Children from about eight up, and parents who fly with them, want a drone that looks like a jet on the shelf and in the air. We need a toy quadcopter in the shape of a twin-fin fighter. It takes off upright from the living-room floor or short grass, hovers, and can be pushed along on wheels like a model jet. It will be crashed, landed upside down and grabbed, and must do no harm. It flies indoors, and outdoors in calm, dry weather.

It works with our 2.4 GHz hand transmitter. Its cell is charged outside the aircraft on our USB lead, which has a two-pin BT2.0 socket and serves a single 3.7 V lithium cell. EN 71 and EN 62115 apply.

We are a toy maker with moulding, blow moulding, die casting, stamping, foam, wire, turning, printing and assembly shops in-house or nearby. Electronics, motors, cells and fasteners come from trade suppliers.

| Need | Target or limit |
|---|---|
| Yearly volume | 200,000 |
| Length, span, standing height | 400, 290, 115 mm at most |
| Flying mass | 110 g at most |
| Hover on one charge | 0.12 h (7 minutes) |
| Power from the cell in hover | 15 W at most |
| Full-throttle lift at half charge | 1.25 times its weight or more |
| Clearance under it, standing | 25 mm or more |
| Landing on one wheel | 10 times its weight, no lasting bend |
| Fall on a hard floor | 1 m, flies again |
| Blocked rotor | stops by itself within 1 s |
| Radio range, open air | 100 m |
| Battery | reached only with a tool |
| Propellers | changed by hand |

The designer's answer:

**What the mass limit leaves for lift**

I aim for 90 g. The pieces add up to an estimated 92 g, or 0.90 N, and I reckon with that. At half charge the rotors must then lift at least 115 g. The look sets the rotor size: the wings have room for openings of about 85 mm, so the propellers sweep 75.5 mm.

**Four rotors in a jet's outline**

| Choice | Alternative | Why it loses |
|---|---|---|
| One rotor in each wing, two on one axis between the fins | Four separate openings | Two 84 mm openings side by side with 5 mm webs need a tail 183 mm wide. It fits the span, but the narrow jet tail (105 mm deck) is gone |
| Motors lying in the arms, with crown gears | Upright motors with spur gears | A wing pod beside a lying motor is 14.8 mm deep. An upright 20 mm can, its top level with the pod's, would hang 5 mm lower under the wing |
| Geared rotors | Propellers on the motor shafts | 40 g of lift takes about 3.7 mN·m. At 0.76 mN·m/A that is 4.9 A a motor, and the motor plugs carry 3 A |
| Solid bead-foam body | Hollow 1 mm ABS shell | 100 cm² of wing weighs about 21 g as two ABS skins and 2.0 g as foam at 27 g/l |

The wing axes lie at x 183.5, y ±60.5 and the tail axis at x 292.5. Left and right turn opposite ways, and so do upper and lower. Left against right gives roll, wings against tail gives pitch, and upper against lower gives yaw. The price is that the lower tail rotor works in the upper one's wash.

**The drive, from cell to blade**

The centre of mass should lie about 38 mm behind the wing axes. The wing rotors then carry (109 − 38)/109 = 65 % of the weight, or 30 g each, and they limit the lift.

| At one wing rotor | Needs | Has |
|---|---|---|
| Hover, 30 g, about 10,100 rpm | 2.8 mN·m | 4.6 mN·m |
| Half charge, 43 g, 12,100 rpm | 4.0 mN·m | 4.6 mN·m |

The right-hand column is 3 A × 0.76 × 27/11, less 18 % for friction. The voltage also fits at 12,100 rpm: 2.4 V back-EMF, 0.9 V in the winding and 0.5 V in cell and leads make 3.8 V. Total lift is 2 × 42.7/0.65 = 131 g.

The motor is a coreless 8.5 × 20, which nearly fills the 9 mm inside the 10.6 mm arm. An 11-tooth pinion drives a 27-tooth crown gear, module 0.5. The 2 mm shaft runs in two bronze bushes 10.7 mm apart. On the three upright drives, lift passes through a collar on the shaft into the outer bush. On the hanging one it passes through the gear's hub into the inner bush.

Each propeller grips only 1.8 mm of the shaft's 1.5 mm end, so a hand can pull it off, at an estimated 35 N. Peak torque asks for 4.6/0.75 = 6 N at that surface.

**Arms, frame and foam**

Each arm is two shells that pinch the motor. The tail arm is deeper and holds two motors, parted by a 1.2 mm bridge that carries both inner bushes. Two posts of the frame enter each arm, one behind the other, and take a screw each.

The frame is one PP moulding with a 1 mm plate. Two rails run from the nose leg to the tail arm, a trough across them holds the wing arms, and a tray holds the board. The foam sits over all this, clamped by a spine strip with two screws. The strip's bosses stop on a post of the frame and on the tail arm, and limit the squeeze.

**Standing, rolling and landing**

The three 18 mm wheels have a base of 116.5 mm and a track of 104 mm. The centre of mass is 33 mm ahead of the main wheels, so the aircraft does not sit on its tail. The legs are 1.2 mm spring wire, pushed into slots. With 9 N on one main wheel and a lever of 22.6 mm, the wire sees 203/0.170 = 1,200 MPa, against about 1,500 for spring-hard 301. The tight bend at the hip raises that 1.23 times, to 1,470 MPa, and 13 g of guards would make it 1,680. The main legs therefore need thicker wire, with slots, hubs and caps to suit.

**Cell, board and leads**

The 630 mAh cell holds 2.33 Wh. At 15 W and 80 % use that is 0.124 h or 7.5 minutes; 600 mAh would end at 0.118 h, short of the target. The larger cell is 0.5 mm thicker and 1 g heavier. As hover power has no margin, the foam gives that gram back: 0.36 l at 27 instead of 30 g/l saves 1.1 g. The bay leaves 1 mm for swelling. An M2 screw in a brass insert shuts the door.

The rear part of the board lies above the cell. It takes two leads from each motor through the arms, on keyed 3 A plugs. A shunt for each motor lets the controller limit current to 3 A and cut all four after 0.5 s of a blocked rotor. The slide switch carries only the logic's current. The 27 mm wire aerial stands up through the foam, clear of the motors. The tail lamp's leads are pressed into a groove under the deck.

**Pieces and how they are made**

At 200,000 a year, moulds and dies are the natural choice for nearly every shaped piece.

| Pieces | Material | Process | What it asks of the shape |
|---|---|---|---|
| Airframe, fins | EPP foam | Steam-chest moulding | Parting at the widest line, 1.5° in the openings |
| Tyres | EVA foam | Bead moulding | Parting in the middle plane |
| Frame, arms, bridge, cover, door, strip, caps | PP | Injection moulding | Walls mostly 0.8 to 1.2 mm, drafted ribs |
| Propellers | PP | Injection moulding | Three moulds: two hands and a hanging one |
| Pinions; crown gears | PA6; acetal | Injection moulding | Teeth in one mould half |
| Nozzle; wheel hubs | PC; ABS | Injection moulding | Open along the axis |
| Rotor shafts | 420 stainless | Heading, hardening, grinding | One collar, upset from the wire |
| Legs | 301 spring wire | Bending | One bend radius, 2.4 mm |
| Board | FR4 | Four layers, surface mounted; sockets and switch in through holes | Motor sockets near the arm roots |

Motors, bushes, cell, plugs, switch, lamp, insert and screws are bought.

**Building it and getting back in**

1. Press on pinions, gears and bushes; close the arms round motors and shafts.
2. Screw arms and board to the frame; plug in the leads.
3. Hook the door into the belly cover, lay in the cell, screw the cover on and shut the door.
4. Glue the fins to the foam, lower it over the frame, and fix the spine strip.
5. Glue in lamp and nozzle; fit propellers, legs, wheels and caps.

For charging, one screw frees the door, which swings back 174° until it lies on the lower propeller's hub. Two spine screws free the foam from the frame, but the glued lamp's leads still join them.

**Check against the brief**

| Target | Verdict |
|---|---|
| 200,000 a year | Met by the choice of processes; the busiest pieces made in the shop run at 800,000 |
| Size 400 × 290 × 115 mm | Met without guards: 360 × 256 × 100 mm |
| Mass 110 g | To be tested; estimate 92 g without guards |
| Hover 0.12 h | To be tested; estimate 7.5 minutes or 0.124 h. The full 0.12 h takes 0.12 × 15/(0.8 × 3.7) = 0.61 Ah, and the cell has 0.63 Ah. The guards named below ask for no more, as long as hover keeps to 15 W |
| Hover power 15 W | To be tested; estimate 15 W without guards, no margin |
| Lift 1.25 at half charge | To be tested; estimate 131/92 = 1.42 without guards. They may weigh 131/1.25 − 92 = 13 g at most, and less for any lift they cost |
| Clearance 25 mm | Met without guards: 28 mm under the lower propeller's hub |
| Landing on one wheel | Missed with 13 g of guards: 1,680 MPa in the wire's bend against 1,500, and only 2 % in hand without them. The wire must be thicker; the PP slots are unproved and to be tested |
| 1 m fall | To be tested; a leg may bend |
| Blocked rotor | To be tested; the board measures it, the firmware must act. Under about 3 × 0.35/3.7 = 28 % duty a blocked motor can stay below 3 A, so the firmware needs a lower threshold there |
| Range 100 m | To be tested |
| Our 2.4 GHz transmitter | Not shown; the board's radio must be matched to its protocol |
| Our USB lead | Fits by type: a single 3.7 V cell with a two-pin BT2.0 plug; the polarity must be checked |
| Short grass, rolling on wheels | To be tested |
| Battery behind a tool | Met only while the M2 screw is in; once it is lost, the door opens by hand |
| Propellers by hand | To be tested; estimate 35 N |
| EN 71, EN 62115 | To be tested, once guards and captive screw are in |
| No harm when crashed or grabbed | Missed: fingers reach the blades of all four rotors, and the door screw can be lost |

I accept the first of these weak spots, but not the other four:

- **Lift:** the reserve suits a toy, not aerobatics.
- **Foam density:** the body fills about 0.36 l, so beads above about 77 g/l break the mass limit, those above 27 + 13/0.36 = 63 g/l the lift target, and lighter ones do once the guards are on. Hover power has no margin for any above 27 g/l, so the foam shop must hold that density.
- **Thin foam:** the arch over the tail arm is only 2 to 3 mm thick. Whether beads fill it and it survives the 1 m fall must be tried before tooling; if not, the arch must be thicker.
- **Open blades:** the wing propellers' tips pass just above the wing's top face, and the tail rotors stand clear of the deck. The openings therefore do not guard fingers; that rests on the soft blades and the cut-off. All four rotors need guards that keep a child's fingers out from the side, above and below, yet still let the propellers be changed by hand. These cost mass, lift and some of the 3 mm to spare under the lower rotor, and as hover power has no margin, propellers and gearing must be worked out again with them. The open door will then stop on the lower guard, short of its 174°, and must still let the cell out.
- **Door screw:** it comes right out and can be lost. The standard's clause on captive screws must be checked before tooling. Whatever it says, the screw must be held captive in the door, for without it a child can reach the cell; room for a retainer has to be found, as the insert starts right at the door's boss and the screw must back out 4.1 mm to clear it.

The model that follows still has bare rotors, a loose door screw and 1.2 mm legs. I won't release it before the guards, the captive screw and the thicker main legs are in.

design.py (build123d, millimetres) builds the pieces and their assembly, and ends with product, the parts list, where each made piece names the folder of its shop programs. Its other words: bodies: what moves as one, the first standing still; joins: how the copies of a body hold; joints: a tree, each at 0 in the pose drawn; after: joints that move first; holds_by: the pair that keeps a setting, or hand, or load; lifted: off the floor for this move; flexible: thin and springy; stops: copies that meet at the end of a range; couples: gears, screws, belts and cables; rolls: how it runs on the floor; cables: drawn only; order: each copy with the way it comes from, and how far; show: about six seconds of the product at work; comes_out: pulls right out; along: threaded on before the wire is fixed; yearly: how many are made in a year; spec: the ratings, loads, sizes and flows of such a product; turn: leaves its place by turning; drives: what moves each axis; balances: it walks, flies, swims or balances; tolerances: datums, sizes and fits that matter, by piece. Part 1 of 2:

FILE: design.py
"""Jet-styled toy quadcopter: a bead-foam airframe over a moulded frame with four crown-geared rotors (Y4).

x runs aft from the nose tip, y to the right wing, z up from the floor.
"""

import functools
import math

from build123d import *


# ---------------------------------------------------------------- general
WALL, COVER_WALL = 1, 0.9  # of chassis and hubs, and of belly cover, door and spine strip
DRAFT = 1.0
CORE_DRAFT, FOAM_DRAFT = 0.6, 1.5
PRESS = 0.04  # interference on the diameter, steel or bronze in plastic
BORE_BAND, CRADLE_BAND, KNURL_BAND = (-0.05, 0.02), (-0.07, 0.02), (0, 0.05)  # limits of the drives' pressed bores, of the motors' cradles and over the knurls
LEAD_IN = 0.3
SMALL_SCREW, SMALL_PILOT, SMALL_CLEAR = 1.4, 1.1, 1.6  # pan-head tapping screws for plastics
SCREW, PILOT, CLEAR, HEAD_ROOM = 1.7, 1.3, 1.9, 3.6
LUG_SCREW_L, BOARD_SCREW_L, SCREW_L = 5, 4, 6
BOSS_D = 3.8

# ---------------------------------------------------------------- rotor axes
WING_X, WING_Y, WING_Z = 183.5, 60.5, 42  # z: the seam of the arm
TAIL_X, TAIL_Z = 292.5, 53.5
LEFT_BLADE, RIGHT_BLADE, UPPER_BLADE, LOWER_BLADE = 1, 4, 2, 56

# ---------------------------------------------------------------- foam airframe
LENGTH = 360
BEADS, TYRE_BEADS = 27, 100  # grams a litre: the expanded polypropylene of airframe and fins, and the EVA of the tyres
WIDEST_Z = 50.5  # the widest line of fuselage and wing
DECK_X, DECK_Z, DECK_SLOPE = 150, 56.5, 1 / 40  # wing and rear deck share one top face, which falls aft
WING_SOLE_Z, STRAKE_SOLE_Z = 48.5, 45.5
STRAKE_X, STRAKE_TOP_Z, STRAKE_SLOPE = 117, 55.5, 0.06  # the strakes droop toward the pointed lips of the intakes
DECK_T, DECK_RIM_DROP, TAILPLANE_DROP, TAILPLANE_T = 8.5, 3, 0.8, 4.2
WING_OPENING_R, TAIL_OPENING_R, TAIL_OPENING_Y = 42.5, 42, 38
# Plans of the right half, as corners (x, y, radius): at the widest line, on top and underneath.
WING_RIM = [(92, 0, 0), (156, 128, 14), (231.5, 126, 20), (249.5, 0, 0)]
WING_CROWN = [(117, 0, 0), (167, 121.5, 8), (228.5, 120.5, 16), (246, 0, 0)]
WING_SOLE = [(98, 0, 0), (159, 125, 11), (229.5, 123.5, 18), (247.5, 0, 0)]
STRAKE_RIM = [(81, 0, 0), (81, 9, 1), (70, 21, 2.5), (99, 22.5, 24), (116, 39, 2), (134, 26, 8), (134, 0, 0)]
STRAKE_CROWN = [(84, 0, 0), (84, 8.5, 1), (76, 17.5, 1), (101, 18, 26), (117, 33, 1), (130, 23, 5), (130, 0, 0)]
STRAKE_SOLE = [(83, 0, 0), (83, 8.5, 1), (74, 19, 1.5), (100, 19.5, 24), (113, 27, 3), (126, 20, 5), (126, 0, 0)]
DECK_RIM = [(227, 0, 0), (227, 52.5, 2), (340, 52.5, 30), (LENGTH, 49.5, 2), (LENGTH, 42, 2), (344, 23, 2), (344, 0, 0)]
DECK_CROWN = [(229, 0, 0), (229, 49.5, 1), (340, 49.5, 30), (358, 48, 1), (358, 43, 1), (342, 24, 3), (342, 0, 0)]
TAILPLANE_RIM = [(294, 46, 1), (324, 106, 10), (350.5, 105, 9), (357, 46, 1)]
TAILPLANE_CROWN = [(297, 47, 0.5), (325.5, 104, 8), (349, 103, 7), (355, 47, 0.5)]
# Lofts, as rows (x, half width, top, bottom, widest line, fullness above and below: 0.8 is an ellipse, 0.5 a rounded wedge).
FUSELAGE = [
    (0, 0.5, 46.5, 45.5, 46, 0.8, 0.8), (0.6, 1.6, 47.6, 44.5, 46, 0.8, 0.8), (2, 2.7, 48.8, 43.6, 46.1, 0.8, 0.8),
    (5, 4, 50.6, 42.6, 46.3, 0.8, 0.8), (10, 5.5, 52.8, 41.7, 46.7, 0.8, 0.8), (17, 7.1, 55.2, 40.8, 47.2, 0.8, 0.8),
    (27, 9, 58, 40, 48, 0.8, 0.8), (40, 11, 61, 39.4, 49, 0.8, 0.8), (55, 12.7, 63.6, 39, 50, 0.8, 0.8),
    (70, 14.3, 65.6, 39, 50.5, 0.78, 0.8), (85, 16.4, 67.2, 39, 50.5, 0.74, 0.8), (100, 20, 68.2, 39, 50.5, 0.68, 0.7),
    (115, 26, 68.5, 39, 50.5, 0.6, 0.6), (130, 31, 68.5, 39, 50.5, 0.52, 0.5), (150, 34, 68.3, 39, 50.5, 0.46, 0.5),
    (170, 36, 68, 39, 50.5, 0.4, 0.5), (190, 37, 67.4, 39, 50.5, 0.36, 0.5), (210, 40, 65.8, 39, 50.5, 0.34, 0.5),
    (230, 43, 63.5, 38, 50.5, 0.36, 0.6), (250, 44, 61, 38, 50.5, 0.42, 0.6), (265, 42, 58, 41, 50.5, 0.5, 0.6),
    (280, 36, 52.5, 46, 50.5, 0.6, 0.6)]
CANOPY = [(x, half, top, 48, 52, 0.8, 0.8) for x, half, top in (
    (33, 4, 57), (39, 7, 62), (46, 9.4, 67.2), (54, 10.8, 71.8), (63, 11.6, 74), (74, 12, 74.2), (86, 11.5, 73.2), (99, 10.2, 71.6), (113, 8.2, 70), (128, 5.5, 67.6))]
RIDGE = [(x, half, top, 48, 52, 0.9, 0.8) for x, half, top in ((180, 7, 64), (198, 9, 66.8), (216, 10, 67.8), (236, 10, 67.7), (256, 9.5, 66.6))]
INTAKES = [(x, half, 49.5, bottom, 47.5, 1, 1) for x, half, bottom in (
    (79, 16, 44), (93, 20, 37.5), (107, 21.5, 33.3), (121, 22, 32), (135, 22, 32), (150, 22, 32.2), (165, 22, 32.6), (180, 22, 33))]  # their underside
BLISTER_Y = 27
BLISTER = [(x, half, top, 53.5, 54, 0.8, 0.8) for x, half, top in ((111, 1, 54.5), (115, 2.4, 57.6), (122, 3, 59.2), (132, 3, 59.6), (142, 2.5, 58.8), (151, 1.2, 56))]
LINE_W, LINE_DEPTH = 0.7, 0.4
PANEL_LINES = [  # right half; those that start at y = 0 run across
    [(99.5, 0), (100.5, 5.5), (104.5, 16), (111.5, 27), (157, 114), (159.5, 117), (163.5, 118), (216, 117), (222, 115), (226, 110), (228, 103), (236.5, 59), (238.5, 35), (241, 14), (243.5, 6)],
    [(39.5, 0), (40, 3.5), (43.5, 7), (49, 8.8), (57, 10), (70, 10.6), (80, 9.6), (87, 7.2), (91.5, 3.8), (93, 0)],
    [(55, 0), (55.2, 5), (56, 9.8)],
    [(148, 5.5), (147.7, 12), (149, 26), (150.5, 36)],
    [(212, 5.5), (211, 15), (210.5, 29)],
    [(307, 76), (357, 76)],
    [(340, 16), (340, 76)]]
VENT_PIP_D, VENT_PIP_H, VENT_RING_R = 0.8, 0.2, 1.4  # marks of the mould's steam vents
SPINE_VENTS = [(x, 0) for x in (46, 68, 77, 87, 130)]
SIDE_VENTS = [(80, 7), (156, 19), (200, 13), (234, 20), (255, 25),  # canopy and fuselage
              (134, 49), (156, 97), (172, 109), (195, 111), (221, 108), (225, 95), (232, 44), (268, 45), (325, 35), (349, 39),  # wing and deck
              (333, 98), (322, 85), (344, 83), (327, 62), (347, 62), (307, 58)]  # tailplane
SINGLE_VENTS = [(117.5 + 5.8 * k, 47.5 + 10.8 * k) for k in range(7)] + [(153 + 11 * k, 7.5) for k in range(8)] + [(29, 6), (42, 9), (62, 12), (83, 17), (90, 19)]  # leading edge, spine, nose, strake
NOZZLE_X, NOZZLE_Z, COLLAR_R, COLLAR_L = 344.5, 45, 15.3, 16
COLLAR_GROOVE_X, SPIGOT_L = 340, 4

# ---------------------------------------------------------------- fins, nozzle, spine strip
FIN_Y, FIN_T = 45.3, 5.2
FIN_RIM = [(275.5, 46, 0.5), (275.5, 56.5, 2), (314, 100, 6), (336.5, 99.5, 5), (339.5, 46, 0.5)]  # x, z, radius
FIN_CROWN = [(277.5, 47, 0.3), (277.5, 56, 1), (315, 98, 4), (334.5, 97.5, 3), (337.5, 47, 0.3)]
FIN_TAB_X, FIN_TAB_DEPTH = (283, 333), 2.2
FIN_VENTS = [(297, 62), (317, 68), (328, 90), (330, 60)]
NOZZLE = [(0, 14.4), (4, 13.3), (12, 9.8), (LENGTH - NOZZLE_X, 8.2)]  # along it, radius
NOZZLE_WALL, PETALS, PETAL_SEAM, PETAL_NOTCH, PETAL_NOTCH_L = 1.35, 16, 0.2, 1.0, 1.4
STRIP_X, STRIP_W, STRIP_Z, STRIP_EDGE, STRIP_CROWN = (137.5, 246), 10, 66.8, 0.9, 1.7
STRIP_SCREWS = [(143, 0), (240, 0)]
STRIP_BOSS_D = 5.6
AERIAL_AT, AERIAL_D, AERIAL_L = (192.5, 3.2), 0.8, 27

# ---------------------------------------------------------------- drive, about a rotor axis; heights count from the motor's axis, the arm runs to -x
MOTOR_D, MOTOR_L, MOTOR_NOSE_D, MOTOR_NOSE_L = 8.5, 20, 3, 0.5  # coreless motor 8520
MOTOR_SHAFT_D, MOTOR_SHAFT_L, MOTOR_X, MOTOR_PLAY, CRUSH = 1, 5, -9.5, 0.25, 0.08
MODULE, PINION_TEETH, CROWN_TEETH, PRESSURE_ANGLE, SHIFT, BACKLASH = 0.5, 11, 27, 20, 0.2, 0.26  # half of the backlash is left on the inner bush
RATIO = CROWN_TEETH / PINION_TEETH
PINION_X, PINION_W = -8, 4.2
CROWN_FACE = [(6.5, 2.45), (6.8, 2.38), (7.2, 2.45), (7.6, 2.58)]  # radius, and height of the teeth's tips: they mesh over the whole end float
CROWN_DISC_Z, CROWN_DISC_T, CROWN_HUB_D, CROWN_HOLE_D, CROWN_HOLE_R = 3.65, 0.8, 4, 1.8, 4.2
BUSH_D, BUSH_L, SHAFT_PLAY, END_FLOAT = 4, 2, 0.015, 0.1
INNER_BUSH_Z, OUTER_BUSH_Z = -4.1, 6.6
SHAFT_D, SHAFT_END_D, SHAFT_Z, SHAFT_STEP_Z, SHAFT_TOP_Z = 2, 1.5, -4, 11, 17
GEAR_SEAT_D, GEAR_SEAT_Z, SHAFT_COLLAR_D, SHAFT_COLLAR_T = 2.2, -1, 3.2, 0.7
GEAR_KNURL_Z, PROPELLER_GRIP_Z = (0, 5), (14.9, 16.7)  # so short a grip lets a hand pull the propeller off, with about 35 N
HUB_Z, STEM_D, HUB_D, HUB_CUP_D, HUB_CUP_Z, HUB_TOP_Z, HUB_PLAY = 10, 4, 4.8, 2.9, 17.5, 20.3, 0.05
BLADES, BLADE_CAMBER, BLADE_Z = 3, 0.06, 15
# Sections of a blade: radius, lead of the leading edge, chord in plan, height of leading and trailing edge, thickness.
BLADE = [(1.6, 1.3, 2.8, 2.4, 1.3, 1.8), (11.8, 1, 11, 2.8, -3, 1), (37.3, 1, 6.8, 2.8, 0.6, 0.8)]

# ---------------------------------------------------------------- arms and pods
ARM_HALF, ARM_CHAMFER, ARM_WALL = 5.3, 1.3, 0.8
BRIDGE_T = 1.2
TAIL_LIFT = (MOTOR_D + BRIDGE_T) / 2  # each tail motor lies this far off the seam
WING_ARM_L, TAIL_ARM_L = 53.8, 61.2
WING_FIXINGS, TAIL_FIXINGS = (-50.8, -45.5), (-58.2, -46)  # two posts of the chassis pass into each arm, and a screw goes into each
POST_D, POST_PLAY, WELL_D, WELL_DEPTH, WELL_FLOOR, WELL_SKIRT = 3.4, 0.2, 5.6, 1.6, 1.2, 1.5
POD_R, POD_BAND, POD_SHOULDER_R, POD_SHOULDER_Z, NECK_R, NECK_Z = 10.25, 3.9, 6, 7.1, 3, 9.5
PAN_BAND, PAN_R = 3.2, 8.3  # the closed underside of a wing pod
LUG_R, LUG_ANGLES, LUG_D, LUG_H, FOOT_D, FOOT_H = 12.3, (45, 135, 225, 315), 3.5, 3.9, 4.1, 1.8
LUG_SPIGOT_D, LUG_SPIGOT_H = 2.4, 0.6
ARM_HOLES, ARM_HOLE_D, ARM_HOLE_Y = (-11.7, -14.4, -17.1, -31.5, -34.2, -36.9), 1.3, 1.9
ARM_SLOT_X, ARM_SLOT_L, ARM_SLOT_W = -23, 4.8, 1.6
CRADLES_X, CRADLE_T, RIB_T, LEAD_NOTCH_D = (-13.6, -27.6), 1.1, 1, 5.2
POD_SLOT, POD_SLOT_W, POD_SLOT_ANGLES = [(4.3, -14), (6.8, 4), (8.8, 12)], 1.1, range(-125, 126, 50)  # swirled vents: radius and angle of three points on each
LUG_RIB_T, SEAM_RIB_Y, SEAM_RIB_T, SEAM_RIB_R = 1, 1.3, 1.1, 10.9  # a rib over each lug, and two down the back of the tail pod
BRIDGE_RIBS, BRIDGE_RIB_R, BRIDGE_HOLE_D, BRIDGE_HOLE_R = (-100, 0, 100), 8.3, 3, 5.7

# ---------------------------------------------------------------- chassis, belly cover, door
CHASSIS_Z, CHASSIS_END = 39.8, 250.4  # the underside of its plate
CHASSIS_TOP = CHASSIS_Z + WALL
SEAT_HALF = ARM_HALF + 0.1  # inside the trough of the wing arms, and between the rails, which cradle the tail arm
RAIL_T, RAIL_TOP, RAIL_TAPER_X, CRADLE_Z = 1.2, 44.4, 196.5, 51
TONGUE_X, TONGUE_HALF = 135, SEAT_HALF + RAIL_T
TROUGH_HALF, TROUGH_Y, TROUGH_Z = 6.5, 17.4, WING_Z - ARM_HALF - WALL
TROUGH_FRONT, TROUGH_BACK = WING_X - TROUGH_HALF, WING_X + TROUGH_HALF
WAIST = [(201, 16.3, 10), (210, 17.7, 1)]
TRAY_PLAN = [(TROUGH_BACK - 0.5, 0, 0), (TROUGH_BACK - 0.5, 12.6, 0), *WAIST, (215, 22.7, 2), (228, 22.7, 3), (237, 35, 3), (247, 35, 2), (CHASSIS_END, 22.7, 2), (CHASSIS_END, 0, 0)]
RIM, RIM_Z = [(TROUGH_BACK - 0.5, 11.8), (201, 15.6), (244.5, 15.6)], 46.5
OUTRIGGERS_X, OUTRIGGER_Z, GUSSET_Y = (239.5, 244.5), 48, 18  # the ribs that carry the main legs
CHASSIS_WINDOWS = [(147, 168, -3.5, 3.5), (203, 229, -3.5, 3.5), (208, 224, 7.8, 12), (208, 224, -12, -7.8)]  # x from, x to, y from, y to
POST_CORE_D, PILOT_L = 2.2, 5.5
BAY_X, BAY_Z, BAY_DRAFT = 187.9, 28.8, 2
BELLY_PLAN = [(BAY_X, 0, 0), (BAY_X, 12.4, 1.5), *WAIST[:1], (210, 17.5, 10), (CHASSIS_END, 17.5, 2), (CHASSIS_END, 0, 0)]
BELLY_EARS_X, BELLY_EAR_Y, EAR_T = (217.5, 247.3), 20.3, 1.2
DOOR_PLAN = [(189.2, 0, 0), (189.2, 10.5, 1.5), (202, 14, 10), (CHASSIS_END + 1, 14, 0), (CHASSIS_END + 1, 0, 0)]  # the opening
DOOR_GAP, DOOR_RIB_H, DOOR_SWING = 0.2, 3, 174  # it swings right back, until it lies on the hub of the lower propeller
HINGE_X, HINGE_R, HINGE_PIN_D, HINGE_PIN_Y = 248.1, 1.9, 1.8, 15.7
HINGE_Z = BAY_Z + HINGE_R
DOOR_SCREW_X, DOOR_SCREW, DOOR_SCREW_L, DOOR_SCREW_PITCH, DOOR_WELL_D, DOOR_WELL_DEPTH = 192.6, 2, 5, 0.4, 4.4, 1.8  # a toy's cell is reached only with a tool
INSERT_D, INSERT_L, INSERT_BOSS_D = 3, 4, 5.6  # threaded insert M2 x 4
BATTERY, BATTERY_X = (42, 25, 8.5), 225  # pouch cell 852540 with its protection board
BATTERY_PLAY, BATTERY_SWELL, FINGERS_X = 0.3, 1, (212, 236)

# ---------------------------------------------------------------- landing gear
WHEEL_D, WHEEL_W, WHEEL_HUB_D, WHEEL_HUB_W = 18, 6, 8.6, 5
WHEEL_BOSS_D, WHEEL_BOSS_L, WHEEL_MOUTH_D = 4.4, 3.7, 2.4  # the inner boss stops on the leg's bend
NOSE_WHEEL_X, MAIN_WHEEL_X, MAIN_WHEEL_Y = 138.5, 255, 52
WIRE_D, WIRE_BEND_R, WHEEL_PLAY, HAIRPIN_SQUEEZE = 1.2, 2.4, 0.25, 0.3
AXLE_IN, AXLE_OUT = 5, 3.9  # from the wheel's middle to the leg and to the wire's end
CAP_D, CAP_L, CAP_FLOOR = 4.4, 4, 0.8
CAP_BORE, CAP_BORE_R = 1.05, 0.2  # a square bore: the wire crushes its four flats into the corners
MAIN_SOCKET, SOCKET_Z, SOCKET_DEPTH = (242, 32), 33, 8
KNEE_Z, HIP_Z = 17, 29.5

# ---------------------------------------------------------------- board and electrics
BOARD_Z, BOARD_T = 43.6, 0.8
BOARD_PLAN = [(170, 0, 0), (170, 5.1, 1), (191, 5.1, 1), (191, 11.3, 1), (201, 14.8, 1), (231, 14.8, 1), (231, 0, 0)]
BOARD_SCREWS = [(x, side * y) for x, y in ((193.6, 8.1), (228.2, 12.2)) for side in (1, -1)] + [(172.6, 0)]
SOCKET, PLUG, PLUG_STANDS, PIN_PITCH, PIN_D, PIN_HOLE = (6, 5.3, 6.5), (4.6, 3.2), 2, 2, 0.5, 0.8  # JST PA, two ways, 3 A
POWER_SOCKET, POWER_PLUG, POWER_PLUG_STANDS, POWER_PIN_D = (5.6, 3.6, 8), (4.4, 2.4), 5, 0.9  # BT2.0, two ways
SOCKETS = {"left": (205, -10.7, 0), "right": (205, 10.7, 0), "upper": (227.5, 3.2, 90), "lower": (227.5, -3.2, 270), "lamp": (221, -10.7, 0)}  # x, y, turn
POWER_AT, POWER_PITCH, POWER_HOLE = (199, 9.4), 3, 1.3  # where the flying lead is soldered in
POWER_PAIR_AT = (198.8, -6.5)  # plug and socket are mated outside, and tucked in ahead of the cell
SWITCH_AT, SWITCH, SWITCH_LEVER, SWITCH_TRAVEL, SWITCH_PITCH, SWITCH_PIN, SWITCH_HOLE = (181.5, 0), (8.5, 3.7, 3.5), (2, 1.5, 8), 2, 2.5, (0.6, 0.4), 0.9
LAMP_X, LAMP_D, LAMP_FLANGE_D = 346.5, 3, 3.8  # 3 mm lamp
LAMP_WAY = [(224, -21), (224, -28), (229, -35), (238, -42), (278, -45.3), (310, -45.3), (325, -37), (334.5, -24), (339.8, -11), (340.5, -2)]
LAMP_WAY_W, LAMP_WAY_DEPTH = 1.4, 1.6  # the foam pinches the two leads
LEAD_D, POWER_LEAD_D = 0.8, 1.1
STATUS_LAMP_AT = (185.8, 0)
# Rooms in the foam, all open below
ROOM_PLAY, TRAY_ROOM_END = 0.3, 245.3
LEADS_ROOM, LEADS_ROOM_Z, LEADS_ROOM_DRAFT = [(178.5, 0, 0), (178.5, 7.5, 1), (200, 12.7, 5), (227, 12.7, 3), (232, 7.5, 1), (232, 0, 0)], 56.6, 12

UP = (Align.CENTER, Align.CENTER, Align.MIN)
DOWN = (Align.CENTER, Align.CENTER, Align.MAX)


# ================================================================ shapes that several pieces share
def tan(degrees):
    return math.tan(math.radians(degrees))


def polar(radius, degrees):
    return radius * math.cos(math.radians(degrees)), radius * math.sin(math.radians(degrees))


def deck_z(x):
    return DECK_Z - (x - DECK_X) * DECK_SLOPE


def level(z):
    return lambda x: z


def hull(rows):
    """A smooth loft along x."""
    wires = []
    for x, half, top, bottom, widest, above, below in rows:
        edges = []
        for rise, full in ((top - widest, above), (bottom - widest, below)):
            quarter = [(1, 0), (1, 0.39), (full, full), (0.39, 1), (0, 1)]
            edges += [Edge.make_bezier(*((x, side * half * y, widest + rise * z) for y, z in quarter)) for side in (1, -1)]
        wires.append(Wire(edges))
    return Solid.make_loft(wires)


def whole(half):
    """Both halves of a plan; an end on the centre line counts only where it is a corner."""
    nose, tail = ([p] if p[0] != q[0] else [] for p, q in ((half[0], half[1]), (half[-1], half[-2])))
    return [(x, -y, r) for x, y, r in half[1:-1]] + tail + half[-2:0:-1] + nose


def outline(corners, height=level(0), inset=0):
    """A closed outline through corners (x, y, radius), counter-clockwise if it is set in, lifted to height(x)."""
    spots = []
    for k, (x, y, radius) in enumerate(corners):
        here = Vector(x, y)
        back, on = ((Vector(*corners[j % len(corners)][:2]) - here).normalized() for j in (k - 1, k + 1))
        bend = math.acos(back.dot(on)) / 2
        outside = 1 if on.cross(back).Z > 0 else -1
        here += (back + on).normalized() * (outside * inset / math.sin(bend))
        reach = max(radius - outside * inset, 0.2) / math.tan(bend) if radius else 0
        spots.append([Vector(p.X, p.Y, height(p.X)) for p in (here + back * reach, here + back * reach * 0.42, here + on * reach * 0.42, here + on * reach)])
    edges = []
    for k, corner in enumerate(spots):
        if corners[k][2]:
            edges.append(Edge.make_bezier(*corner))
        edges.append(Edge.make_line(corner[-1], spots[(k + 1) % len(spots)][0]))
    return Wire(edges)


def plate(rim, crown, sole, top, widest, bottom):
    """A foam plate that is widest at its rim and rounds off to the crown above and to the sole below."""
    halves = []
    for face, height in ((crown, top), (sole, bottom)):
        wires = []
        for inward, rise in ((0, 0), (0.07, 0.3), (0.25, 0.6), (0.55, 0.84), (1, 1)):
            corners = [tuple(a + (b - a) * inward for a, b in zip(p, q)) for p, q in zip(rim, face)]
            wires.append(outline(corners, lambda x: widest(x) + (height(x) - widest(x)) * rise))
        halves.append(Solid.make_loft(wires))
    return halves[0].fuse(halves[1])


def prism(corners, z0, z1, inset=0, draft=DRAFT):
    """A plan drawn from z0 to z1, narrowing by its draft."""
    return Solid.make_loft([outline(corners, level(z), inset + abs(z - z0) * tan(draft)) for z in (z0, z1)], ruled=True)


def block(x0, x1, y0, y1, z0, z1, draft=DRAFT, radius=0):
    """A rib or room from z0 to z1, narrowing by its draft."""
    (x0, x1), (y0, y1) = sorted((x0, x1)), sorted((y0, y1))
    return prism([(x0, y0, radius), (x1, y0, radius), (x1, y1, radius), (x0, y1, radius)], z0, z1, draft=draft)


def pins(places, d, z0, z1, draft=DRAFT):
    """Bosses or core pins of diameter d at z0, narrowing by their draft to z1."""
    planes = [Plane((x, y, z0), z_dir=(0, 0, z1 - z0)) for x, y in places]
    high = abs(z1 - z0)
    return [Solid.make_cone(d / 2, d / 2 - high * tan(draft), high, p) if draft else Solid.make_cylinder(d / 2, high, p) for p in planes]


def pilots(places, d, z0, z1, draft=0):
    """Holes from z0 to z1 with a lead-in at z0."""
    return pins(places, d, z0, z1, draft) + pins(places, d + 2 * LEAD_IN, z0, z0 + math.copysign(LEAD_IN, z1 - z0), 45)


def rib(edge, foot, thickness=WALL):
    """A straight, drafted rib that stands on z = foot; its free edge runs through the points (x, y, z)."""
    along = (Vector(*edge[-1][:2]) - Vector(*edge[0][:2])).normalized()
    across, sections = Vector(0, 0, 1).cross(along), []
    for k, (x, y, z) in enumerate(edge):
        lean = abs(z - foot) * tan(DRAFT)
        root, tip = Vector(x, y, foot), Vector(x, y, z) + along * lean * ((k == 0) - (k == len(edge) - 1))
        sections.append(Wire.make_polygon([root - across * thickness / 2, root + across * thickness / 2, tip + across * (thickness / 2 - lean), tip - across * (thickness / 2 - lean)]))
    return Solid.make_loft(sections, ruled=True)


def turned(profile):
    """A profile of (radius, height) revolved about z."""
    return Solid.revolve(Face(Wire.make_polygon([(r, 0, z) for r, z in profile])), 360, Axis.Z)


def track(points, width, z0, z1):
    """An upright wall along a line in plan."""
    line = Wire.make_polygon([(x, y, z0) for x, y in points], close=False)
    if len(points) == 2:
        line = Wire.make_polygon([line @ t for t in (0, 0.5, 1)], close=False)
    return Solid.extrude(Face(line.offset_2d(width / 2)), (0, 0, z1 - z0))


def vent_spots(places):
    """The holes of the steam vents in the mould."""
    return [(x + u, y + v) for x, y in places for u, v in [(0, 0)] + [polar(VENT_RING_R, 60 * k) for k in range(6)]]


def vent_pip(x, y, z, way=1):
    """The pip that such a hole leaves."""
    return Solid.make_cylinder(VENT_PIP_D / 2, VENT_PIP_D + VENT_PIP_H, Plane((x, y, z - way * VENT_PIP_D), x_dir=(1, 1, 0), z_dir=(0, 0, way)))


def sides(places):
    return [(x, side * y) for x, y in places for side in (1, -1)]


def lug_places():
    return [polar(LUG_R, angle) for angle in LUG_ANGLES]


def well_seat(lift):
    """The height over an arm's seam at which the heads of its two screws bear."""
    return lift + ARM_HALF - WELL_DEPTH


TAIL_TOP_Z, TAIL_SOLE_Z = (TAIL_Z + way * (TAIL_LIFT + ARM_HALF) for way in (1, -1))
WING_POSTS, TAIL_POSTS = sides([(WING_X, WING_Y + x) for x in WING_FIXINGS]), [(TAIL_X + x, 0) for x in TAIL_FIXINGS]
BELLY_EARS = sides([(x, BELLY_EAR_Y) for x in BELLY_EARS_X])
NOSE_SOCKET = (NOSE_WHEEL_X, WIRE_BEND_R - AXLE_IN)
LEG_SOCKETS = [(*NOSE_SOCKET, 90), *((x, y, 0) for x, y in sides([MAIN_SOCKET]))]  # x, y, turn
SOCKET_L, SOCKET_TOP = 2 * WIRE_BEND_R + WIRE_D, SOCKET_Z + SOCKET_DEPTH


def leg_sockets(places, wall, z0, z1, draft=DRAFT, short=0):
    """Round-ended posts or slots about the hairpins of the legs."""
    half_l, half_w = (SOCKET_L - short) / 2 + wall, WIRE_D / 2 + wall
    return [Location((x, y, 0), turn) * block(-half_l, half_l, -half_w, half_w, z0, z1, draft, half_w * 0.8) for x, y, turn in places]


# ================================================================ foam
def opening(x, y, radius, flat=None):
    """A rotor opening, drafted both ways from the widest line."""
    def wall(r):
        flare = 25 * tan(FOAM_DRAFT)
        return [(r + flare, WIDEST_Z - 25), (r, WIDEST_Z), (r + flare, WIDEST_Z + 25)]

    hole = turned([(0, WIDEST_Z - 25), *wall(radius), (0, WIDEST_Z + 25)])
    if flat:
        section = [(-radius - 5, r, z) for r, z in wall(flat)] + [(-radius - 5, -r, z) for r, z in wall(flat)[::-1]]
        hole &= Solid.extrude(Face(Wire.make_polygon(section)), (2 * radius + 10, 0, 0))
    return Pos(x, y) * hole


def along_nozzle(profile):
    """A profile of (x, radius) revolved about the nozzle's axis."""
    return Location((0, 0, NOZZLE_Z), (0, 90, 0)) * turned([(r, x) for x, r in profile])


def nozzle_bore(x):
    """The radius inside the nozzle's first band, x behind the collar."""
    (_, r0), (x1, r1) = NOZZLE[:2]
    return r0 + (r1 - r0) * x / x1 - NOZZLE_WALL


def over_deck(depth):
    """All that lies less than depth under the deck's top face."""
    section = [(x, -WING_Y, deck_z(x) - depth + rise) for x, rise in ((WING_X, 0), (LENGTH, 0), (LENGTH, 30), (WING_X, 30))]
    return Solid.extrude(Face(Wire.make_polygon(section)), (0, 2 * WING_Y, 0))


def fin_pockets(grow=0):
    (x0, x1), half = FIN_TAB_X, FIN_T / 2 + grow
    return [block(x0 - grow, x1 + grow, y - half, y + half, NOZZLE_Z, DECK_Z, 0) & over_deck(FIN_TAB_DEPTH + grow) for y in (FIN_Y, -FIN_Y)]


def lamp_room():
    """Room for the leads, and behind it the seat of the lamp's flange."""
    half, top = LAMP_FLANGE_D / 2, NOZZLE_Z + LAMP_FLANGE_D / 2
    return block(LAMP_WAY[-1][0] - 1, NOZZLE_X - 1, -half - 3, half + 3, top, BAY_Z, -DRAFT, 1) + block(NOZZLE_X - 2, NOZZLE_X + SPIGOT_L + 1, -half, half, top, BAY_Z, -CORE_DRAFT)


def frame_rooms():
    """Where the frame lies in the foam. The foam bears on the rails, the trough, the outriggers and the arms."""
    def room(x0, x1, half, ceiling):
        return block(x0, x1, -half, half, ceiling, BAY_Z, -DRAFT)

    beyond_wing, beyond_tail = WING_Y - WING_OPENING_R + 10, TAIL_X - TAIL_OPENING_R + 5
    tail_root, half, bevel = TAIL_X - TAIL_ARM_L - ROOM_PLAY, ARM_HALF + ROOM_PLAY, ARM_CHAMFER + ROOM_PLAY
    right = [(half + 0.3, CHASSIS_TOP), (half - 0.1, TAIL_TOP_Z - bevel), (half - 0.1 - bevel, TAIL_TOP_Z)]
    tail_arm = Solid.make_loft([Wire.make_polygon([(x + lean * (z - TAIL_TOP_Z), y, z) for y, z in right + [(-y, z) for y, z in right[::-1]]])
                                for x, lean in ((tail_root, tan(DRAFT)), (beyond_tail, 0))], ruled=True)
    return [room(WING_X, TAIL_X, WING_Y, CHASSIS_TOP),  # the flat land round the belly cover
            room(TONGUE_X - ROOM_PLAY, WING_X, TONGUE_HALF + ROOM_PLAY, RAIL_TOP), room(BOARD_PLAN[0][0], WING_X, SEAT_HALF, RIM_Z),
            room(TROUGH_FRONT - ROOM_PLAY, TROUGH_BACK + ROOM_PLAY, beyond_wing, BOARD_Z), room(WING_X - half, WING_X + half, beyond_wing, WING_Z + ARM_HALF),
            prism(whole(TRAY_PLAN), OUTRIGGER_Z, BAY_Z, -ROOM_PLAY, -DRAFT) & room(WING_X, TRAY_ROOM_END, WING_Y, LEADS_ROOM_Z),
            prism(whole(LEADS_ROOM), LEADS_ROOM_Z, RIM_Z, draft=-LEADS_ROOM_DRAFT) + prism(whole(LEADS_ROOM), RIM_Z, BAY_Z, (RIM_Z - LEADS_ROOM_Z) * tan(LEADS_ROOM_DRAFT), -DRAFT),
            room(tail_root - 1, beyond_tail, TONGUE_HALF + ROOM_PLAY, CRADLE_Z + ROOM_PLAY), tail_arm,
            *pins(BELLY_EARS[2:], BOSS_D + 2 * ROOM_PLAY, CHASSIS_Z + PILOT_L + ROOM_PLAY, BAY_Z, -DRAFT), *pins(STRIP_SCREWS[:1], BOSS_D + 2 * ROOM_PLAY, TAIL_TOP_Z, BAY_Z, -DRAFT),
            *leg_sockets(LEG_SOCKETS[1:], WALL + 0.1 + ROOM_PLAY, SOCKET_TOP + WALL + ROOM_PLAY, BAY_Z, -DRAFT)]


@functools.cache
def airframe_skin():
    def deck(drop):
        return lambda x: deck_z(x) - drop

    with BuildPart() as skin:
        add(plate(whole(WING_RIM), whole(WING_CROWN), whole(WING_SOLE), deck_z, level(WIDEST_Z), level(WING_SOLE_Z)))
        add(plate(whole(STRAKE_RIM), whole(STRAKE_CROWN), whole(STRAKE_SOLE), lambda x: STRAKE_TOP_Z + (x - STRAKE_X) * STRAKE_SLOPE, level(WIDEST_Z), level(STRAKE_SOLE_Z)))
        add(plate(whole(DECK_RIM), whole(DECK_CROWN), whole(DECK_CROWN), deck_z, deck(DECK_RIM_DROP), deck(DECK_T)))
        tailplane = plate(TAILPLANE_RIM, TAILPLANE_CROWN, TAILPLANE_CROWN, deck(TAILPLANE_DROP), deck(DECK_RIM_DROP), deck(TAILPLANE_DROP + TAILPLANE_T))
        add([tailplane, tailplane.mirror(Plane.XZ)])
        for rows in (FUSELAGE, CANOPY, RIDGE, INTAKES):
            add(hull(rows))
    return skin.part


@functools.cache
def make_airframe():
    """Nose, canopy, strakes, wings, deck and tailplanes in one solid moulding of expanded polypropylene."""
    skin = airframe_skin()
    lines = []
    for half in PANEL_LINES:
        other = [(x, -y) for x, y in half]
        if half[0][1] == half[-1][1] == 0:
            loop = Wire.make_polygon([(x, y, WIDEST_Z - 1) for x, y in half + other[-2:0:-1]])
            lines.append(Solid.extrude(Face(loop.offset_2d(LINE_W / 2), [loop.offset_2d(-LINE_W / 2)]), (0, 0, 30)))
        else:
            lines += [track(line, LINE_W, WIDEST_Z - 1, WIDEST_Z + 29) for line in ([other[:0:-1] + half] if half[0][1] == 0 else [half, other])]
    with BuildPart() as body:
        add(skin)
        add(lines[0].fuse(*lines[1:]).cut(Pos(0, 0, -LINE_DEPTH) * skin), mode=Mode.SUBTRACT)
        add([Pos(0, side * BLISTER_Y) * hull(BLISTER) for side in (1, -1)])
        # collar of the nozzle, with its seam, and the spigot that the nozzle is glued on
        seam = [(COLLAR_GROOVE_X - LINE_W, COLLAR_R), (COLLAR_GROOVE_X, COLLAR_R - LINE_DEPTH), (COLLAR_GROOVE_X + LINE_W, COLLAR_R)]
        spigot = [(NOZZLE_X + x, nozzle_bore(x) - 0.03) for x in (0, SPIGOT_L)]
        add(along_nozzle([(NOZZLE_X - COLLAR_L, 0), (NOZZLE_X - COLLAR_L, COLLAR_R), *seam, (NOZZLE_X - 1, COLLAR_R), (NOZZLE_X, NOZZLE[0][1]), *spigot, (NOZZLE_X + SPIGOT_L, 0)]))
        # rotor openings
        add([opening(WING_X, side * WING_Y, WING_OPENING_R) for side in (1, -1)] + [opening(TAIL_X, 0, TAIL_OPENING_R, TAIL_OPENING_Y)], mode=Mode.SUBTRACT)
        # bed of the spine strip, ways of its bosses and of the aerial
        with BuildSketch(Plane.XY.offset(STRIP_Z)):
            with Locations((sum(STRIP_X) / 2, 0)):
                SlotOverall(STRIP_X[1] - STRIP_X[0] + 0.4, STRIP_W + 0.4)
        extrude(amount=5, mode=Mode.SUBTRACT)
        add(pins(STRIP_SCREWS, STRIP_BOSS_D + 2 * ROOM_PLAY, STRIP_Z, TAIL_TOP_Z) + pins([AERIAL_AT], 3, STRIP_Z, LEADS_ROOM_Z), mode=Mode.SUBTRACT)
        # pockets of the fins
        add(fin_pockets(), mode=Mode.SUBTRACT)
        # rooms of the frame
        for room in frame_rooms():
            add(room, mode=Mode.SUBTRACT)
        # groove of the lamp's leads, and the lamp's room
        add(track(LAMP_WAY, LAMP_WAY_W, BAY_Z, DECK_Z) - over_deck(DECK_T - LAMP_WAY_DEPTH), mode=Mode.SUBTRACT)
        add(lamp_room(), mode=Mode.SUBTRACT)
        # pips of the steam vents
        for spots, both in ((vent_spots(SPINE_VENTS), (1,)), (vent_spots(SIDE_VENTS) + SINGLE_VENTS, (1, -1))):
            tops = [max(hit.Z for hit, _ in skin.find_intersection_points(Axis((x, y, 0), (0, 0, 1)))) for x, y in spots]
            add([vent_pip(x, side * y, z) for (x, y), z in zip(spots, tops) for side in both])
    return body.part


@functools.cache
def make_fin():
    """Lies flat as it is moulded: its y is the aircraft's z."""
    with BuildPart() as fin:
        add(plate(FIN_RIM, FIN_CROWN, FIN_CROWN, level(FIN_T / 2), level(0), level(-FIN_T / 2)))
        with BuildSketch():  # the root follows the deck and leaves a tab
            (x0, x1), front, rear = FIN_TAB_X, FIN_RIM[0][0] - 1, FIN_RIM[-1][0] + 1
            Polygon((front, deck_z(front)), (front, 0), (rear, 0), (rear, deck_z(rear)), (x1, deck_z(x1)), *((x, deck_z(x) - FIN_TAB_DEPTH) for x in (x1 - 0.3, x0 + 0.3)), (x0, deck_z(x0)), align=None)
        extrude(amount=FIN_T, both=True, mode=Mode.SUBTRACT)
        add([vent_pip(x, y, way * FIN_T / 2, way) for x, y in vent_spots(FIN_VENTS) for way in (1, -1)])
    return fin.part


# ================================================================ nozzle and spine strip
@functools.cache
def make_nozzle():
    """Its axis is z; the wide end lies on z = 0."""
    end, radius = NOZZLE[-1]
    with BuildPart() as nozzle:
        with BuildSketch(Plane.XZ):
            Polygon(*((r, x) for x, r in NOZZLE), *((r - NOZZLE_WALL, x) for x, r in NOZZLE[::-1]), align=None)
        revolve(axis=Axis.Z)
        with BuildSketch(Plane.XZ.offset(-PETAL_SEAM)) as seam:
            Polygon(*((r + 1, x) for x, r in NOZZLE), *((r - PETAL_SEAM, x) for x, r in NOZZLE[::-1]), align=None)
        groove = extrude(seam.sketch, amount=2 * PETAL_SEAM, dir=(0, -1, 0), mode=Mode.PRIVATE)
        with PolarLocations(0, PETALS):
            add(groove, mode=Mode.SUBTRACT)
            add(block(radius - 3, radius + 2, -PETAL_NOTCH / 2, PETAL_NOTCH / 2, end - PETAL_NOTCH_L, end + 1, -3), mode=Mode.SUBTRACT)
    return nozzle.part


@functools.cache
def make_spine_strip():
    (x0, x1), half = STRIP_X, STRIP_W / 2
    with BuildPart() as strip:
        with BuildSketch(Plane.XY.offset(STRIP_Z)):
            with Locations(((x0 + x1) / 2, 0)):
                SlotOverall(x1 - x0, STRIP_W)
        extrude(amount=STRIP_CROWN + 1)
        with BuildSketch(Plane.YZ.offset(x0 - 1)):  # the crown
            with BuildLine():
                edge = STRIP_Z + STRIP_EDGE
                ThreePointArc((-half - 0.1, edge), (0, STRIP_Z + STRIP_CROWN), (half + 0.1, edge))
                Polyline((half + 0.1, edge), (half + 0.1, edge + 3), (-half - 0.1, edge + 3), (-half - 0.1, edge))
            make_face()
        extrude(amount=x1 - x0 + 2, mode=Mode.SUBTRACT)
        with BuildSketch(Plane.YZ.offset(STRIP_SCREWS[0][0] + STRIP_BOSS_D)):  # hollow between the bosses
            with BuildLine():
                ThreePointArc((1 - half, STRIP_Z), (0, STRIP_Z + STRIP_CROWN - COVER_WALL), (half - 1, STRIP_Z))
                Line((half - 1, STRIP_Z), (1 - half, STRIP_Z))
            make_face()
        extrude(amount=STRIP_SCREWS[1][0] - STRIP_SCREWS[0][0] - 2 * STRIP_BOSS_D, dir=(1, 0, 0), mode=Mode.SUBTRACT)
        add(pins(STRIP_SCREWS, STRIP_BOSS_D, STRIP_Z, TAIL_TOP_Z))  # they limit how far the foam is squeezed
        add(pins(STRIP_SCREWS, HEAD_ROOM, STRIP_Z + STRIP_CROWN, TAIL_TOP_Z + WALL) + pins(STRIP_SCREWS, CLEAR, STRIP_Z, TAIL_TOP_Z, 0), mode=Mode.SUBTRACT)
        add(pins([AERIAL_AT], AERIAL_D + 0.6, STRIP_Z, STRIP_Z + STRIP_CROWN, 0), mode=Mode.SUBTRACT)
    return strip.part


# ================================================================ arms: each shell stands on its seam, the rotor axis is z
def pod_profile(lift, tower, inset):
    """The pod's outline (radius, height) from the seam upward, set in by inset."""
    def side(z):
        return POD_R - inset - z * tan(DRAFT), z

    if not tower:
        return [side(0), side(PAN_BAND - 0.4 * inset), (PAN_R - 0.4 * inset, ARM_HALF - inset), (0, ARM_HALF - inset)]
    return [side(0), side(lift + POD_BAND - 0.5 * inset), (POD_SHOULDER_R - 0.3 * inset, lift + POD_SHOULDER_Z - inset), (0, lift + POD_SHOULDER_Z - inset)]


def arm_skin(length, lift, tower, inset):
    """Pod and arm as one solid, set in by inset; what is set in runs out of the root."""
    top, half, chamfer_w = lift + ARM_HALF - inset, ARM_HALF - inset, ARM_CHAMFER - 0.6 * inset
    narrow = half - (top - chamfer_w) * tan(DRAFT)
    right = [(half, 0), (narrow, top - chamfer_w), (narrow - chamfer_w, top)]
    with BuildPart() as skin:
        with BuildSketch(Plane.XZ):
            Polygon((0, 0), *pod_profile(lift, tower, inset), align=None)
        revolve(axis=Axis.Z)
        with BuildSketch(Plane.YZ.offset(-POD_SHOULDER_R)):
            Polygon(*right, *((-y, z) for y, z in right[::-1]), align=None)
        extrude(amount=POD_SHOULDER_R - length - bool(inset))
    return skin.part


def motor_notch(x0, x1, d, lift):
    """A seat along x, round at the top and open toward the seam."""
    with BuildPart() as notch:
        with BuildSketch(Plane.YZ.offset(x0)):
            with Locations((0, lift)):
                Circle(d / 2)
            Polygon((-d / 2, lift), (-d / 2 - (lift + 1) * tan(DRAFT), -1), (d / 2 + (lift + 1) * tan(DRAFT), -1), (d / 2, lift), align=None)
        extrude(amount=x1 - x0)
    return notch.part

def arm_shell(length, fixings, lift, tower, upper):
    """Half of an arm with its gear pod. tower: a rotor shaft leaves it. upper: it takes the threads of the lug screws and the heads of the arm screws."""
    ceiling = lift + ARM_HALF - ARM_WALL
    floor = BRIDGE_T / 2 if lift else 0  # ribs of the tail arm stop at the bridge
    motor_end = MOTOR_X - MOTOR_L - MOTOR_PLAY
    lugs, lug_d, lug_h = lug_places(), *((LUG_D, LUG_H) if upper else (FOOT_D, FOOT_H))
    posts, post_top = [(x, 0) for x in fixings], well_seat(lift) - WELL_FLOOR
    mid_wall = arm_skin(length, lift, tower, ARM_WALL / 2)

    def cross_rib(x, thickness, foot, notch_d):
        return (block(x, x + thickness, -ARM_HALF, ARM_HALF, ceiling + ARM_WALL, foot, 0.5) & mid_wall) - motor_notch(x - 1, x + 2, notch_d, lift)

    with BuildPart() as shell:
        add(arm_skin(length, lift, tower, 0))
        with BuildSketch():  # screw lugs
            for angle in LUG_ANGLES:
                with Locations(polar(LUG_R - 1.5, angle)):
                    SlotCenterToCenter(3, lug_d, rotation=angle)
        extrude(amount=lug_h, taper=DRAFT)
        shoulder = lift + POD_BAND
        if upper:
            with PolarLocations(0, len(LUG_ANGLES), LUG_ANGLES[0]):
                add(rib([(POD_R - 1.5, 0, shoulder + 1), (POD_R + 0.4, 0, shoulder + 0.7), (LUG_R - 0.8, 0, lug_h - 0.1)], lug_h - 0.5, LUG_RIB_T))
        if lift:
            add([rib([(POD_R - ARM_WALL, y, shoulder - 1), (SEAM_RIB_R, y, shoulder - 2)], 0, SEAM_RIB_T) for y in (SEAM_RIB_Y, -SEAM_RIB_Y)])
        add(arm_skin(length, lift, tower, ARM_WALL), mode=Mode.SUBTRACT)
        # cradles of the motor and the stops at its ends
        for x in CRADLES_X:
            add(cross_rib(x, CRADLE_T, lift, MOTOR_D - CRUSH))
        for x, d in ((MOTOR_X, MOTOR_NOSE_D + 0.3), (motor_end - RIB_T, LEAD_NOTCH_D)):
            add(cross_rib(x, RIB_T, floor, d))
        # seat of the bush
        if tower:
            mouth, seat = lift + OUTER_BUSH_Z, lift + OUTER_BUSH_Z + BUSH_L
            add(pins([(0, 0)], 2 * NECK_R, lift + POD_SHOULDER_Z - 0.1, lift + NECK_Z))
            add(pins([(0, 0)], BUSH_D + 0.6, mouth - 1, mouth, 0), mode=Mode.SUBTRACT)
        else:
            mouth, seat = -INNER_BUSH_Z - BUSH_L, -INNER_BUSH_Z
            add(pins([(0, 0)], 2 * NECK_R, ceiling + 0.1, mouth))
        add(pilots([(0, 0)], BUSH_D - PRESS, mouth, seat) + pins([(0, 0)], SHAFT_D + 0.5, seat, seat + 2, 0), mode=Mode.SUBTRACT)
        if lift:  # ribs that pinch the bridge
            for angle in BRIDGE_RIBS:
                add(Rot(0, 0, angle) * block(BRIDGE_RIB_R, POD_R - ARM_WALL / 2, -0.55, 0.55, lift + POD_BAND + 0.2, floor, 0.5))
        if lift and upper:  # boss of the spine strip's rear screw
            strip_screw = [(STRIP_SCREWS[1][0] - TAIL_X, 0)]
            add(pins(strip_screw, BOSS_D, ceiling + 0.1, lift + ARM_HALF - PILOT_L))
            add(pilots(strip_screw, PILOT, lift + ARM_HALF, 0), mode=Mode.SUBTRACT)
        # spigots on the upper lugs centre the shells on each other
        if upper:
            add(pins(lugs, LUG_SPIGOT_D, 0, -LUG_SPIGOT_H, 10))
            add(pins(lugs, SMALL_PILOT, -LUG_SPIGOT_H, lug_h, 0), mode=Mode.SUBTRACT)
        else:
            add(pins(lugs, LUG_SPIGOT_D + 0.1, 0, LUG_SPIGOT_H + 0.1, 10) + pins(lugs, SMALL_CLEAR, 0, lug_h, 0), mode=Mode.SUBTRACT)
        # the chassis' posts pass through the lower shell into sockets under the wells of the upper one
        if upper:
            with BuildSketch(Plane.XY.offset(ceiling + 0.1)):
                if fixings[1] - fixings[0] < WELL_D + ARM_WALL:
                    with Locations((sum(fixings) / 2, 0)):
                        SlotCenterToCenter(fixings[1] - fixings[0], WELL_D)
                else:
                    with Locations(*posts):
                        Circle(WELL_D / 2)
            extrude(amount=post_top - WELL_SKIRT - ceiling - 0.1, taper=DRAFT)
            add(pins(posts, HEAD_ROOM, well_seat(lift), ceiling + ARM_WALL, -DRAFT) + pins(posts, CLEAR, post_top, ceiling, 0), mode=Mode.SUBTRACT)
            add(pilots(posts, POST_D + POST_PLAY, post_top - WELL_SKIRT, post_top, DRAFT), mode=Mode.SUBTRACT)
        else:
            foot_d = POST_D + 2 * (post_top + ceiling + ARM_WALL) * tan(DRAFT)
            add(pilots(posts, foot_d + POST_PLAY, ceiling + ARM_WALL, ceiling), mode=Mode.SUBTRACT)
        # cooling holes and vents
        with BuildSketch(Plane.XY.offset(ceiling - 0.3)):
            with Locations(*sides([(x, ARM_HOLE_Y) for x in ARM_HOLES])):
                Circle(ARM_HOLE_D / 2)
            with Locations(*sides([(ARM_SLOT_X, ARM_HOLE_Y)])):
                SlotOverall(ARM_SLOT_L, ARM_SLOT_W)
        extrude(amount=2, mode=Mode.SUBTRACT)
        if tower:
            with BuildSketch(Plane.XY.offset(lift + POD_BAND - 0.5)):
                for angle in POD_SLOT_ANGLES:
                    SlotArc(Edge.make_three_point_arc(*(polar(r, angle + turn) for r, turn in POD_SLOT)), POD_SLOT_W)
            extrude(amount=5, mode=Mode.SUBTRACT)
    return shell.part


@functools.cache
def make_wing_arm_upper():
    return arm_shell(WING_ARM_L, WING_FIXINGS, 0, True, True)


@functools.cache
def make_wing_arm_lower():
    return arm_shell(WING_ARM_L, WING_FIXINGS, 0, False, False)


@functools.cache
def make_tail_arm_upper():
    return arm_shell(TAIL_ARM_L, TAIL_FIXINGS, TAIL_LIFT, True, True)


@functools.cache
def make_tail_arm_lower():
    return arm_shell(TAIL_ARM_L, TAIL_FIXINGS, TAIL_LIFT, True, False)


@functools.cache
def make_tail_bridge():
    """Lies in the seam of the tail arm: it carries the inner bushes of both shafts and parts the two motors"""
    seat, fit = TAIL_LIFT + INNER_BUSH_Z, ARM_WALL + 0.1
    with BuildPart() as bridge:
        with BuildSketch():
            Circle(POD_R - fit)
            Rectangle(MOTOR_L - MOTOR_X + 2, 2 * (ARM_HALF - fit), align=(Align.MAX, Align.CENTER))
            with PolarLocations(BRIDGE_HOLE_R, 6, 30):
                Circle(BRIDGE_HOLE_D / 2, mode=Mode.SUBTRACT)
        extrude(amount=BRIDGE_T / 2, both=True)
        for way in (1, -1):
            add(pins([(0, 0)], 2 * NECK_R, 0, way * (seat + BUSH_L)))
        for way in (1, -1):
            add(pilots([(0, 0)], BUSH_D - PRESS, way * (seat + BUSH_L), way * seat), mode=Mode.SUBTRACT)
        Cylinder(SHAFT_D / 2 + 0.25, 2 * seat, mode=Mode.SUBTRACT)
    return bridge.part


# ================================================================ gears, shaft, propellers
PITCH_R = MODULE * PINION_TEETH / 2
BASE_R = PITCH_R * math.cos(math.radians(PRESSURE_ANGLE))


def half_tooth(radius):
    """Half the angle that a pinion tooth takes at that radius, in radians."""
    def involute(angle):
        return math.tan(angle) - angle

    at_pitch = (math.pi / 2 + 2 * SHIFT * tan(PRESSURE_ANGLE)) / PINION_TEETH
    return at_pitch + involute(math.radians(PRESSURE_ANGLE)) - involute(math.acos(min(BASE_R / radius, 1)))


@functools.cache
def make_pinion():
    """Involute, with profile shift; a tooth points to -x. The motor's shaft stops on the floor of its bore"""
    tip, root = PITCH_R + MODULE * (0.9 + SHIFT), PITCH_R - MODULE * (1.45 - SHIFT)
    radii = [BASE_R + (tip - BASE_R) * f for f in (0, 0.15, 0.4, 0.7, 1)]
    with BuildPart() as pinion:
        with BuildSketch():
            with BuildLine():
                for k in range(PINION_TEETH):
                    middle, pitch = 180 + 360 * k / PINION_TEETH, 360 / PINION_TEETH
                    rising, falling = ([polar(r, middle + way * math.degrees(half_tooth(r))) for r in radii] for way in (-1, 1))
                    foot = math.degrees(half_tooth(BASE_R))
                    Spline(*rising)
                    Line(rising[-1], falling[-1])
                    Spline(*falling)
                    Polyline(falling[0], polar(root, middle + foot + 1), polar(root, middle + pitch - foot - 1), polar(BASE_R, middle + pitch - foot))
            make_face()
        extrude(amount=PINION_W)
        add(pilots([(0, 0)], MOTOR_SHAFT_D - PRESS, 0, MOTOR_X + MOTOR_SHAFT_L - PINION_X), mode=Mode.SUBTRACT)
    return pinion.part


def crown_tooth_section(radius, tip):
    """At each radius the crown is the rack on which the pinion rolls there."""
    rolling = radius / RATIO
    slope = math.tan(math.acos(BASE_R / rolling))
    half = rolling * (math.pi / PINION_TEETH - half_tooth(rolling)) - BACKLASH / 2
    root = CROWN_DISC_Z + 0.1
    widths = [(half + (z - rolling) * slope, z) for z in (tip, CROWN_DISC_Z - 0.3)]
    right = widths + [(widths[-1][0], root)]
    return Wire.make_polygon([(radius, y, z) for y, z in right + [(-y, z) for y, z in right[::-1]]])


@functools.cache
def make_crown_gear():
    """Its teeth hang down to the pinion; its hub is pressed up to the shaft's collar and runs on the inner bush"""
    low, high = INNER_BUSH_Z + BUSH_L + END_FLOAT, OUTER_BUSH_Z - END_FLOAT - SHAFT_COLLAR_T
    back, rim, hub = CROWN_DISC_Z + CROWN_DISC_T, CROWN_FACE[-1][0] + 0.15, CROWN_HUB_D / 2
    with BuildPart() as gear:
        with BuildSketch(Plane.XZ):
            Polygon((0, low), (hub - 0.1, low), (hub, CROWN_DISC_Z), (rim, CROWN_DISC_Z), (rim, back - LEAD_IN), (rim - LEAD_IN, back), (hub, back), (hub - 0.1, high), (0, high), align=None)
        revolve(axis=Axis.Z)
        tooth = Solid.make_loft([crown_tooth_section(*section) for section in CROWN_FACE], ruled=True)
        with PolarLocations(0, CROWN_TEETH):
            add(tooth)
        with PolarLocations(CROWN_HOLE_R, 6):
            Cylinder(CROWN_HOLE_D / 2, 4 * back, mode=Mode.SUBTRACT)
        add(pilots([(0, 0)], GEAR_SEAT_D - PRESS, high, low), mode=Mode.SUBTRACT)
    return gear.part


def shaft_profile(stock=0):
    """Inner journal, seat of the gear, collar, outer journal and the propeller's end; stock is left on the journals."""
    r, seat, collar, end = (SHAFT_D - SHAFT_PLAY) / 2 + stock, GEAR_SEAT_D / 2, SHAFT_COLLAR_D / 2, SHAFT_END_D / 2
    thrust = OUTER_BUSH_Z - END_FLOAT
    return [(0, SHAFT_Z), (r - 0.2, SHAFT_Z), (r, SHAFT_Z + LEAD_IN), (r, GEAR_SEAT_Z - LEAD_IN), (seat, GEAR_SEAT_Z), (seat, thrust - SHAFT_COLLAR_T), (collar, thrust - SHAFT_COLLAR_T),
            (collar, thrust), (r, thrust), (r, SHAFT_STEP_Z), (end, SHAFT_STEP_Z + 0.4), (end, SHAFT_TOP_Z - LEAD_IN), (end - 0.2, SHAFT_TOP_Z), (0, SHAFT_TOP_Z)]


@functools.cache
def make_rotor_shaft():
    """Hardened, with ground journals; knurled under gear and propeller. Its collar takes the lift to the outer bush, and a push on the propeller to the gear's hub."""
    with BuildPart() as shaft:
        with BuildSketch(Plane.XZ):
            Polygon(*shaft_profile(), align=None)
        revolve(axis=Axis.Z)
    return shaft.part


def blade_line(station, hand, pusher, face=0, beyond=0):
    """Leading edge, crest and trailing edge of a blade's section, on its upper face (1), in its middle or on its lower face (-1); beyond carries the line on past both edges."""
    radius, lead, chord, high, low, thickness = station
    way, over = -1 if pusher else 1, beyond / chord
    return [Vector(radius, hand * (lead - chord * t), BLADE_Z + face * thickness / 2 + way * (high + (low - high) * t + 4 * BLADE_CAMBER * chord * t * (1 - t))) for t in (-over, 0.5, 1 + over)]


def blade_section(upper, lower):
    """The section between two camber lines."""
    def camber(a, crest, b):
        return Edge.make_bezier(a, crest * 2 - (a + b) / 2, b)

    return Wire([camber(*upper), Edge.make_line(upper[2], lower[2]), camber(*lower[::-1]), Edge.make_line(lower[0], upper[0])])


def hub_widest_z(pusher):
    """The height at which the blades leave the hub."""
    return blade_line(BLADE[0], 1, pusher)[1].Z


def propeller(hand, pusher=False):
    """hand 1 turns counter-clockwise about its z. A pusher lifts toward its pod."""
    stem, hub, journal, guide, bore = STEM_D / 2, HUB_D / 2, (SHAFT_D + HUB_PLAY) / 2, (SHAFT_END_D + HUB_PLAY) / 2, (SHAFT_END_D - PRESS) / 2
    with BuildPart() as prop:
        with BuildSketch(Plane.XZ):
            if pusher:
                side = [(hub - 0.05, HUB_Z), (hub, hub_widest_z(pusher)), (hub - 0.15, HUB_TOP_Z)]
            else:
                side = [(stem, HUB_Z), (stem + 0.1, BLADE_Z - 0.7), (hub, BLADE_Z), (hub, hub_widest_z(pusher)), (hub - 0.07, HUB_TOP_Z)]
            Polygon((0, HUB_Z), *side, (0, HUB_TOP_Z), align=None)
        revolve(axis=Axis.Z)
        blade = Solid.make_loft([blade_section(*(blade_line(s, hand, pusher, face) for face in (1, -1))) for s in BLADE], ruled=True)
        with PolarLocations(0, BLADES):
            add(blade)
        with BuildSketch(Plane.XZ):  # the bore stops on the shaft's step, and grips only its tip
            Polygon((0, HUB_Z), (journal + 0.2, HUB_Z), (journal, HUB_Z + LEAD_IN), (journal, SHAFT_STEP_Z - 0.05), (guide, SHAFT_STEP_Z + 0.36), (guide, PROPELLER_GRIP_Z[0] - LEAD_IN),
                    (bore, PROPELLER_GRIP_Z[0]), (bore, HUB_CUP_Z), (HUB_CUP_D / 2 - 0.1, HUB_CUP_Z), (HUB_CUP_D / 2, HUB_TOP_Z), (0, HUB_TOP_Z), align=None)
        revolve(axis=Axis.Z, mode=Mode.SUBTRACT)
    return prop.part


@functools.cache
def make_propeller_a():
    return propeller(1)


@functools.cache
def make_propeller_b():
    return propeller(-1)


@functools.cache
def make_propeller_c():
    return propeller(1, pusher=True)
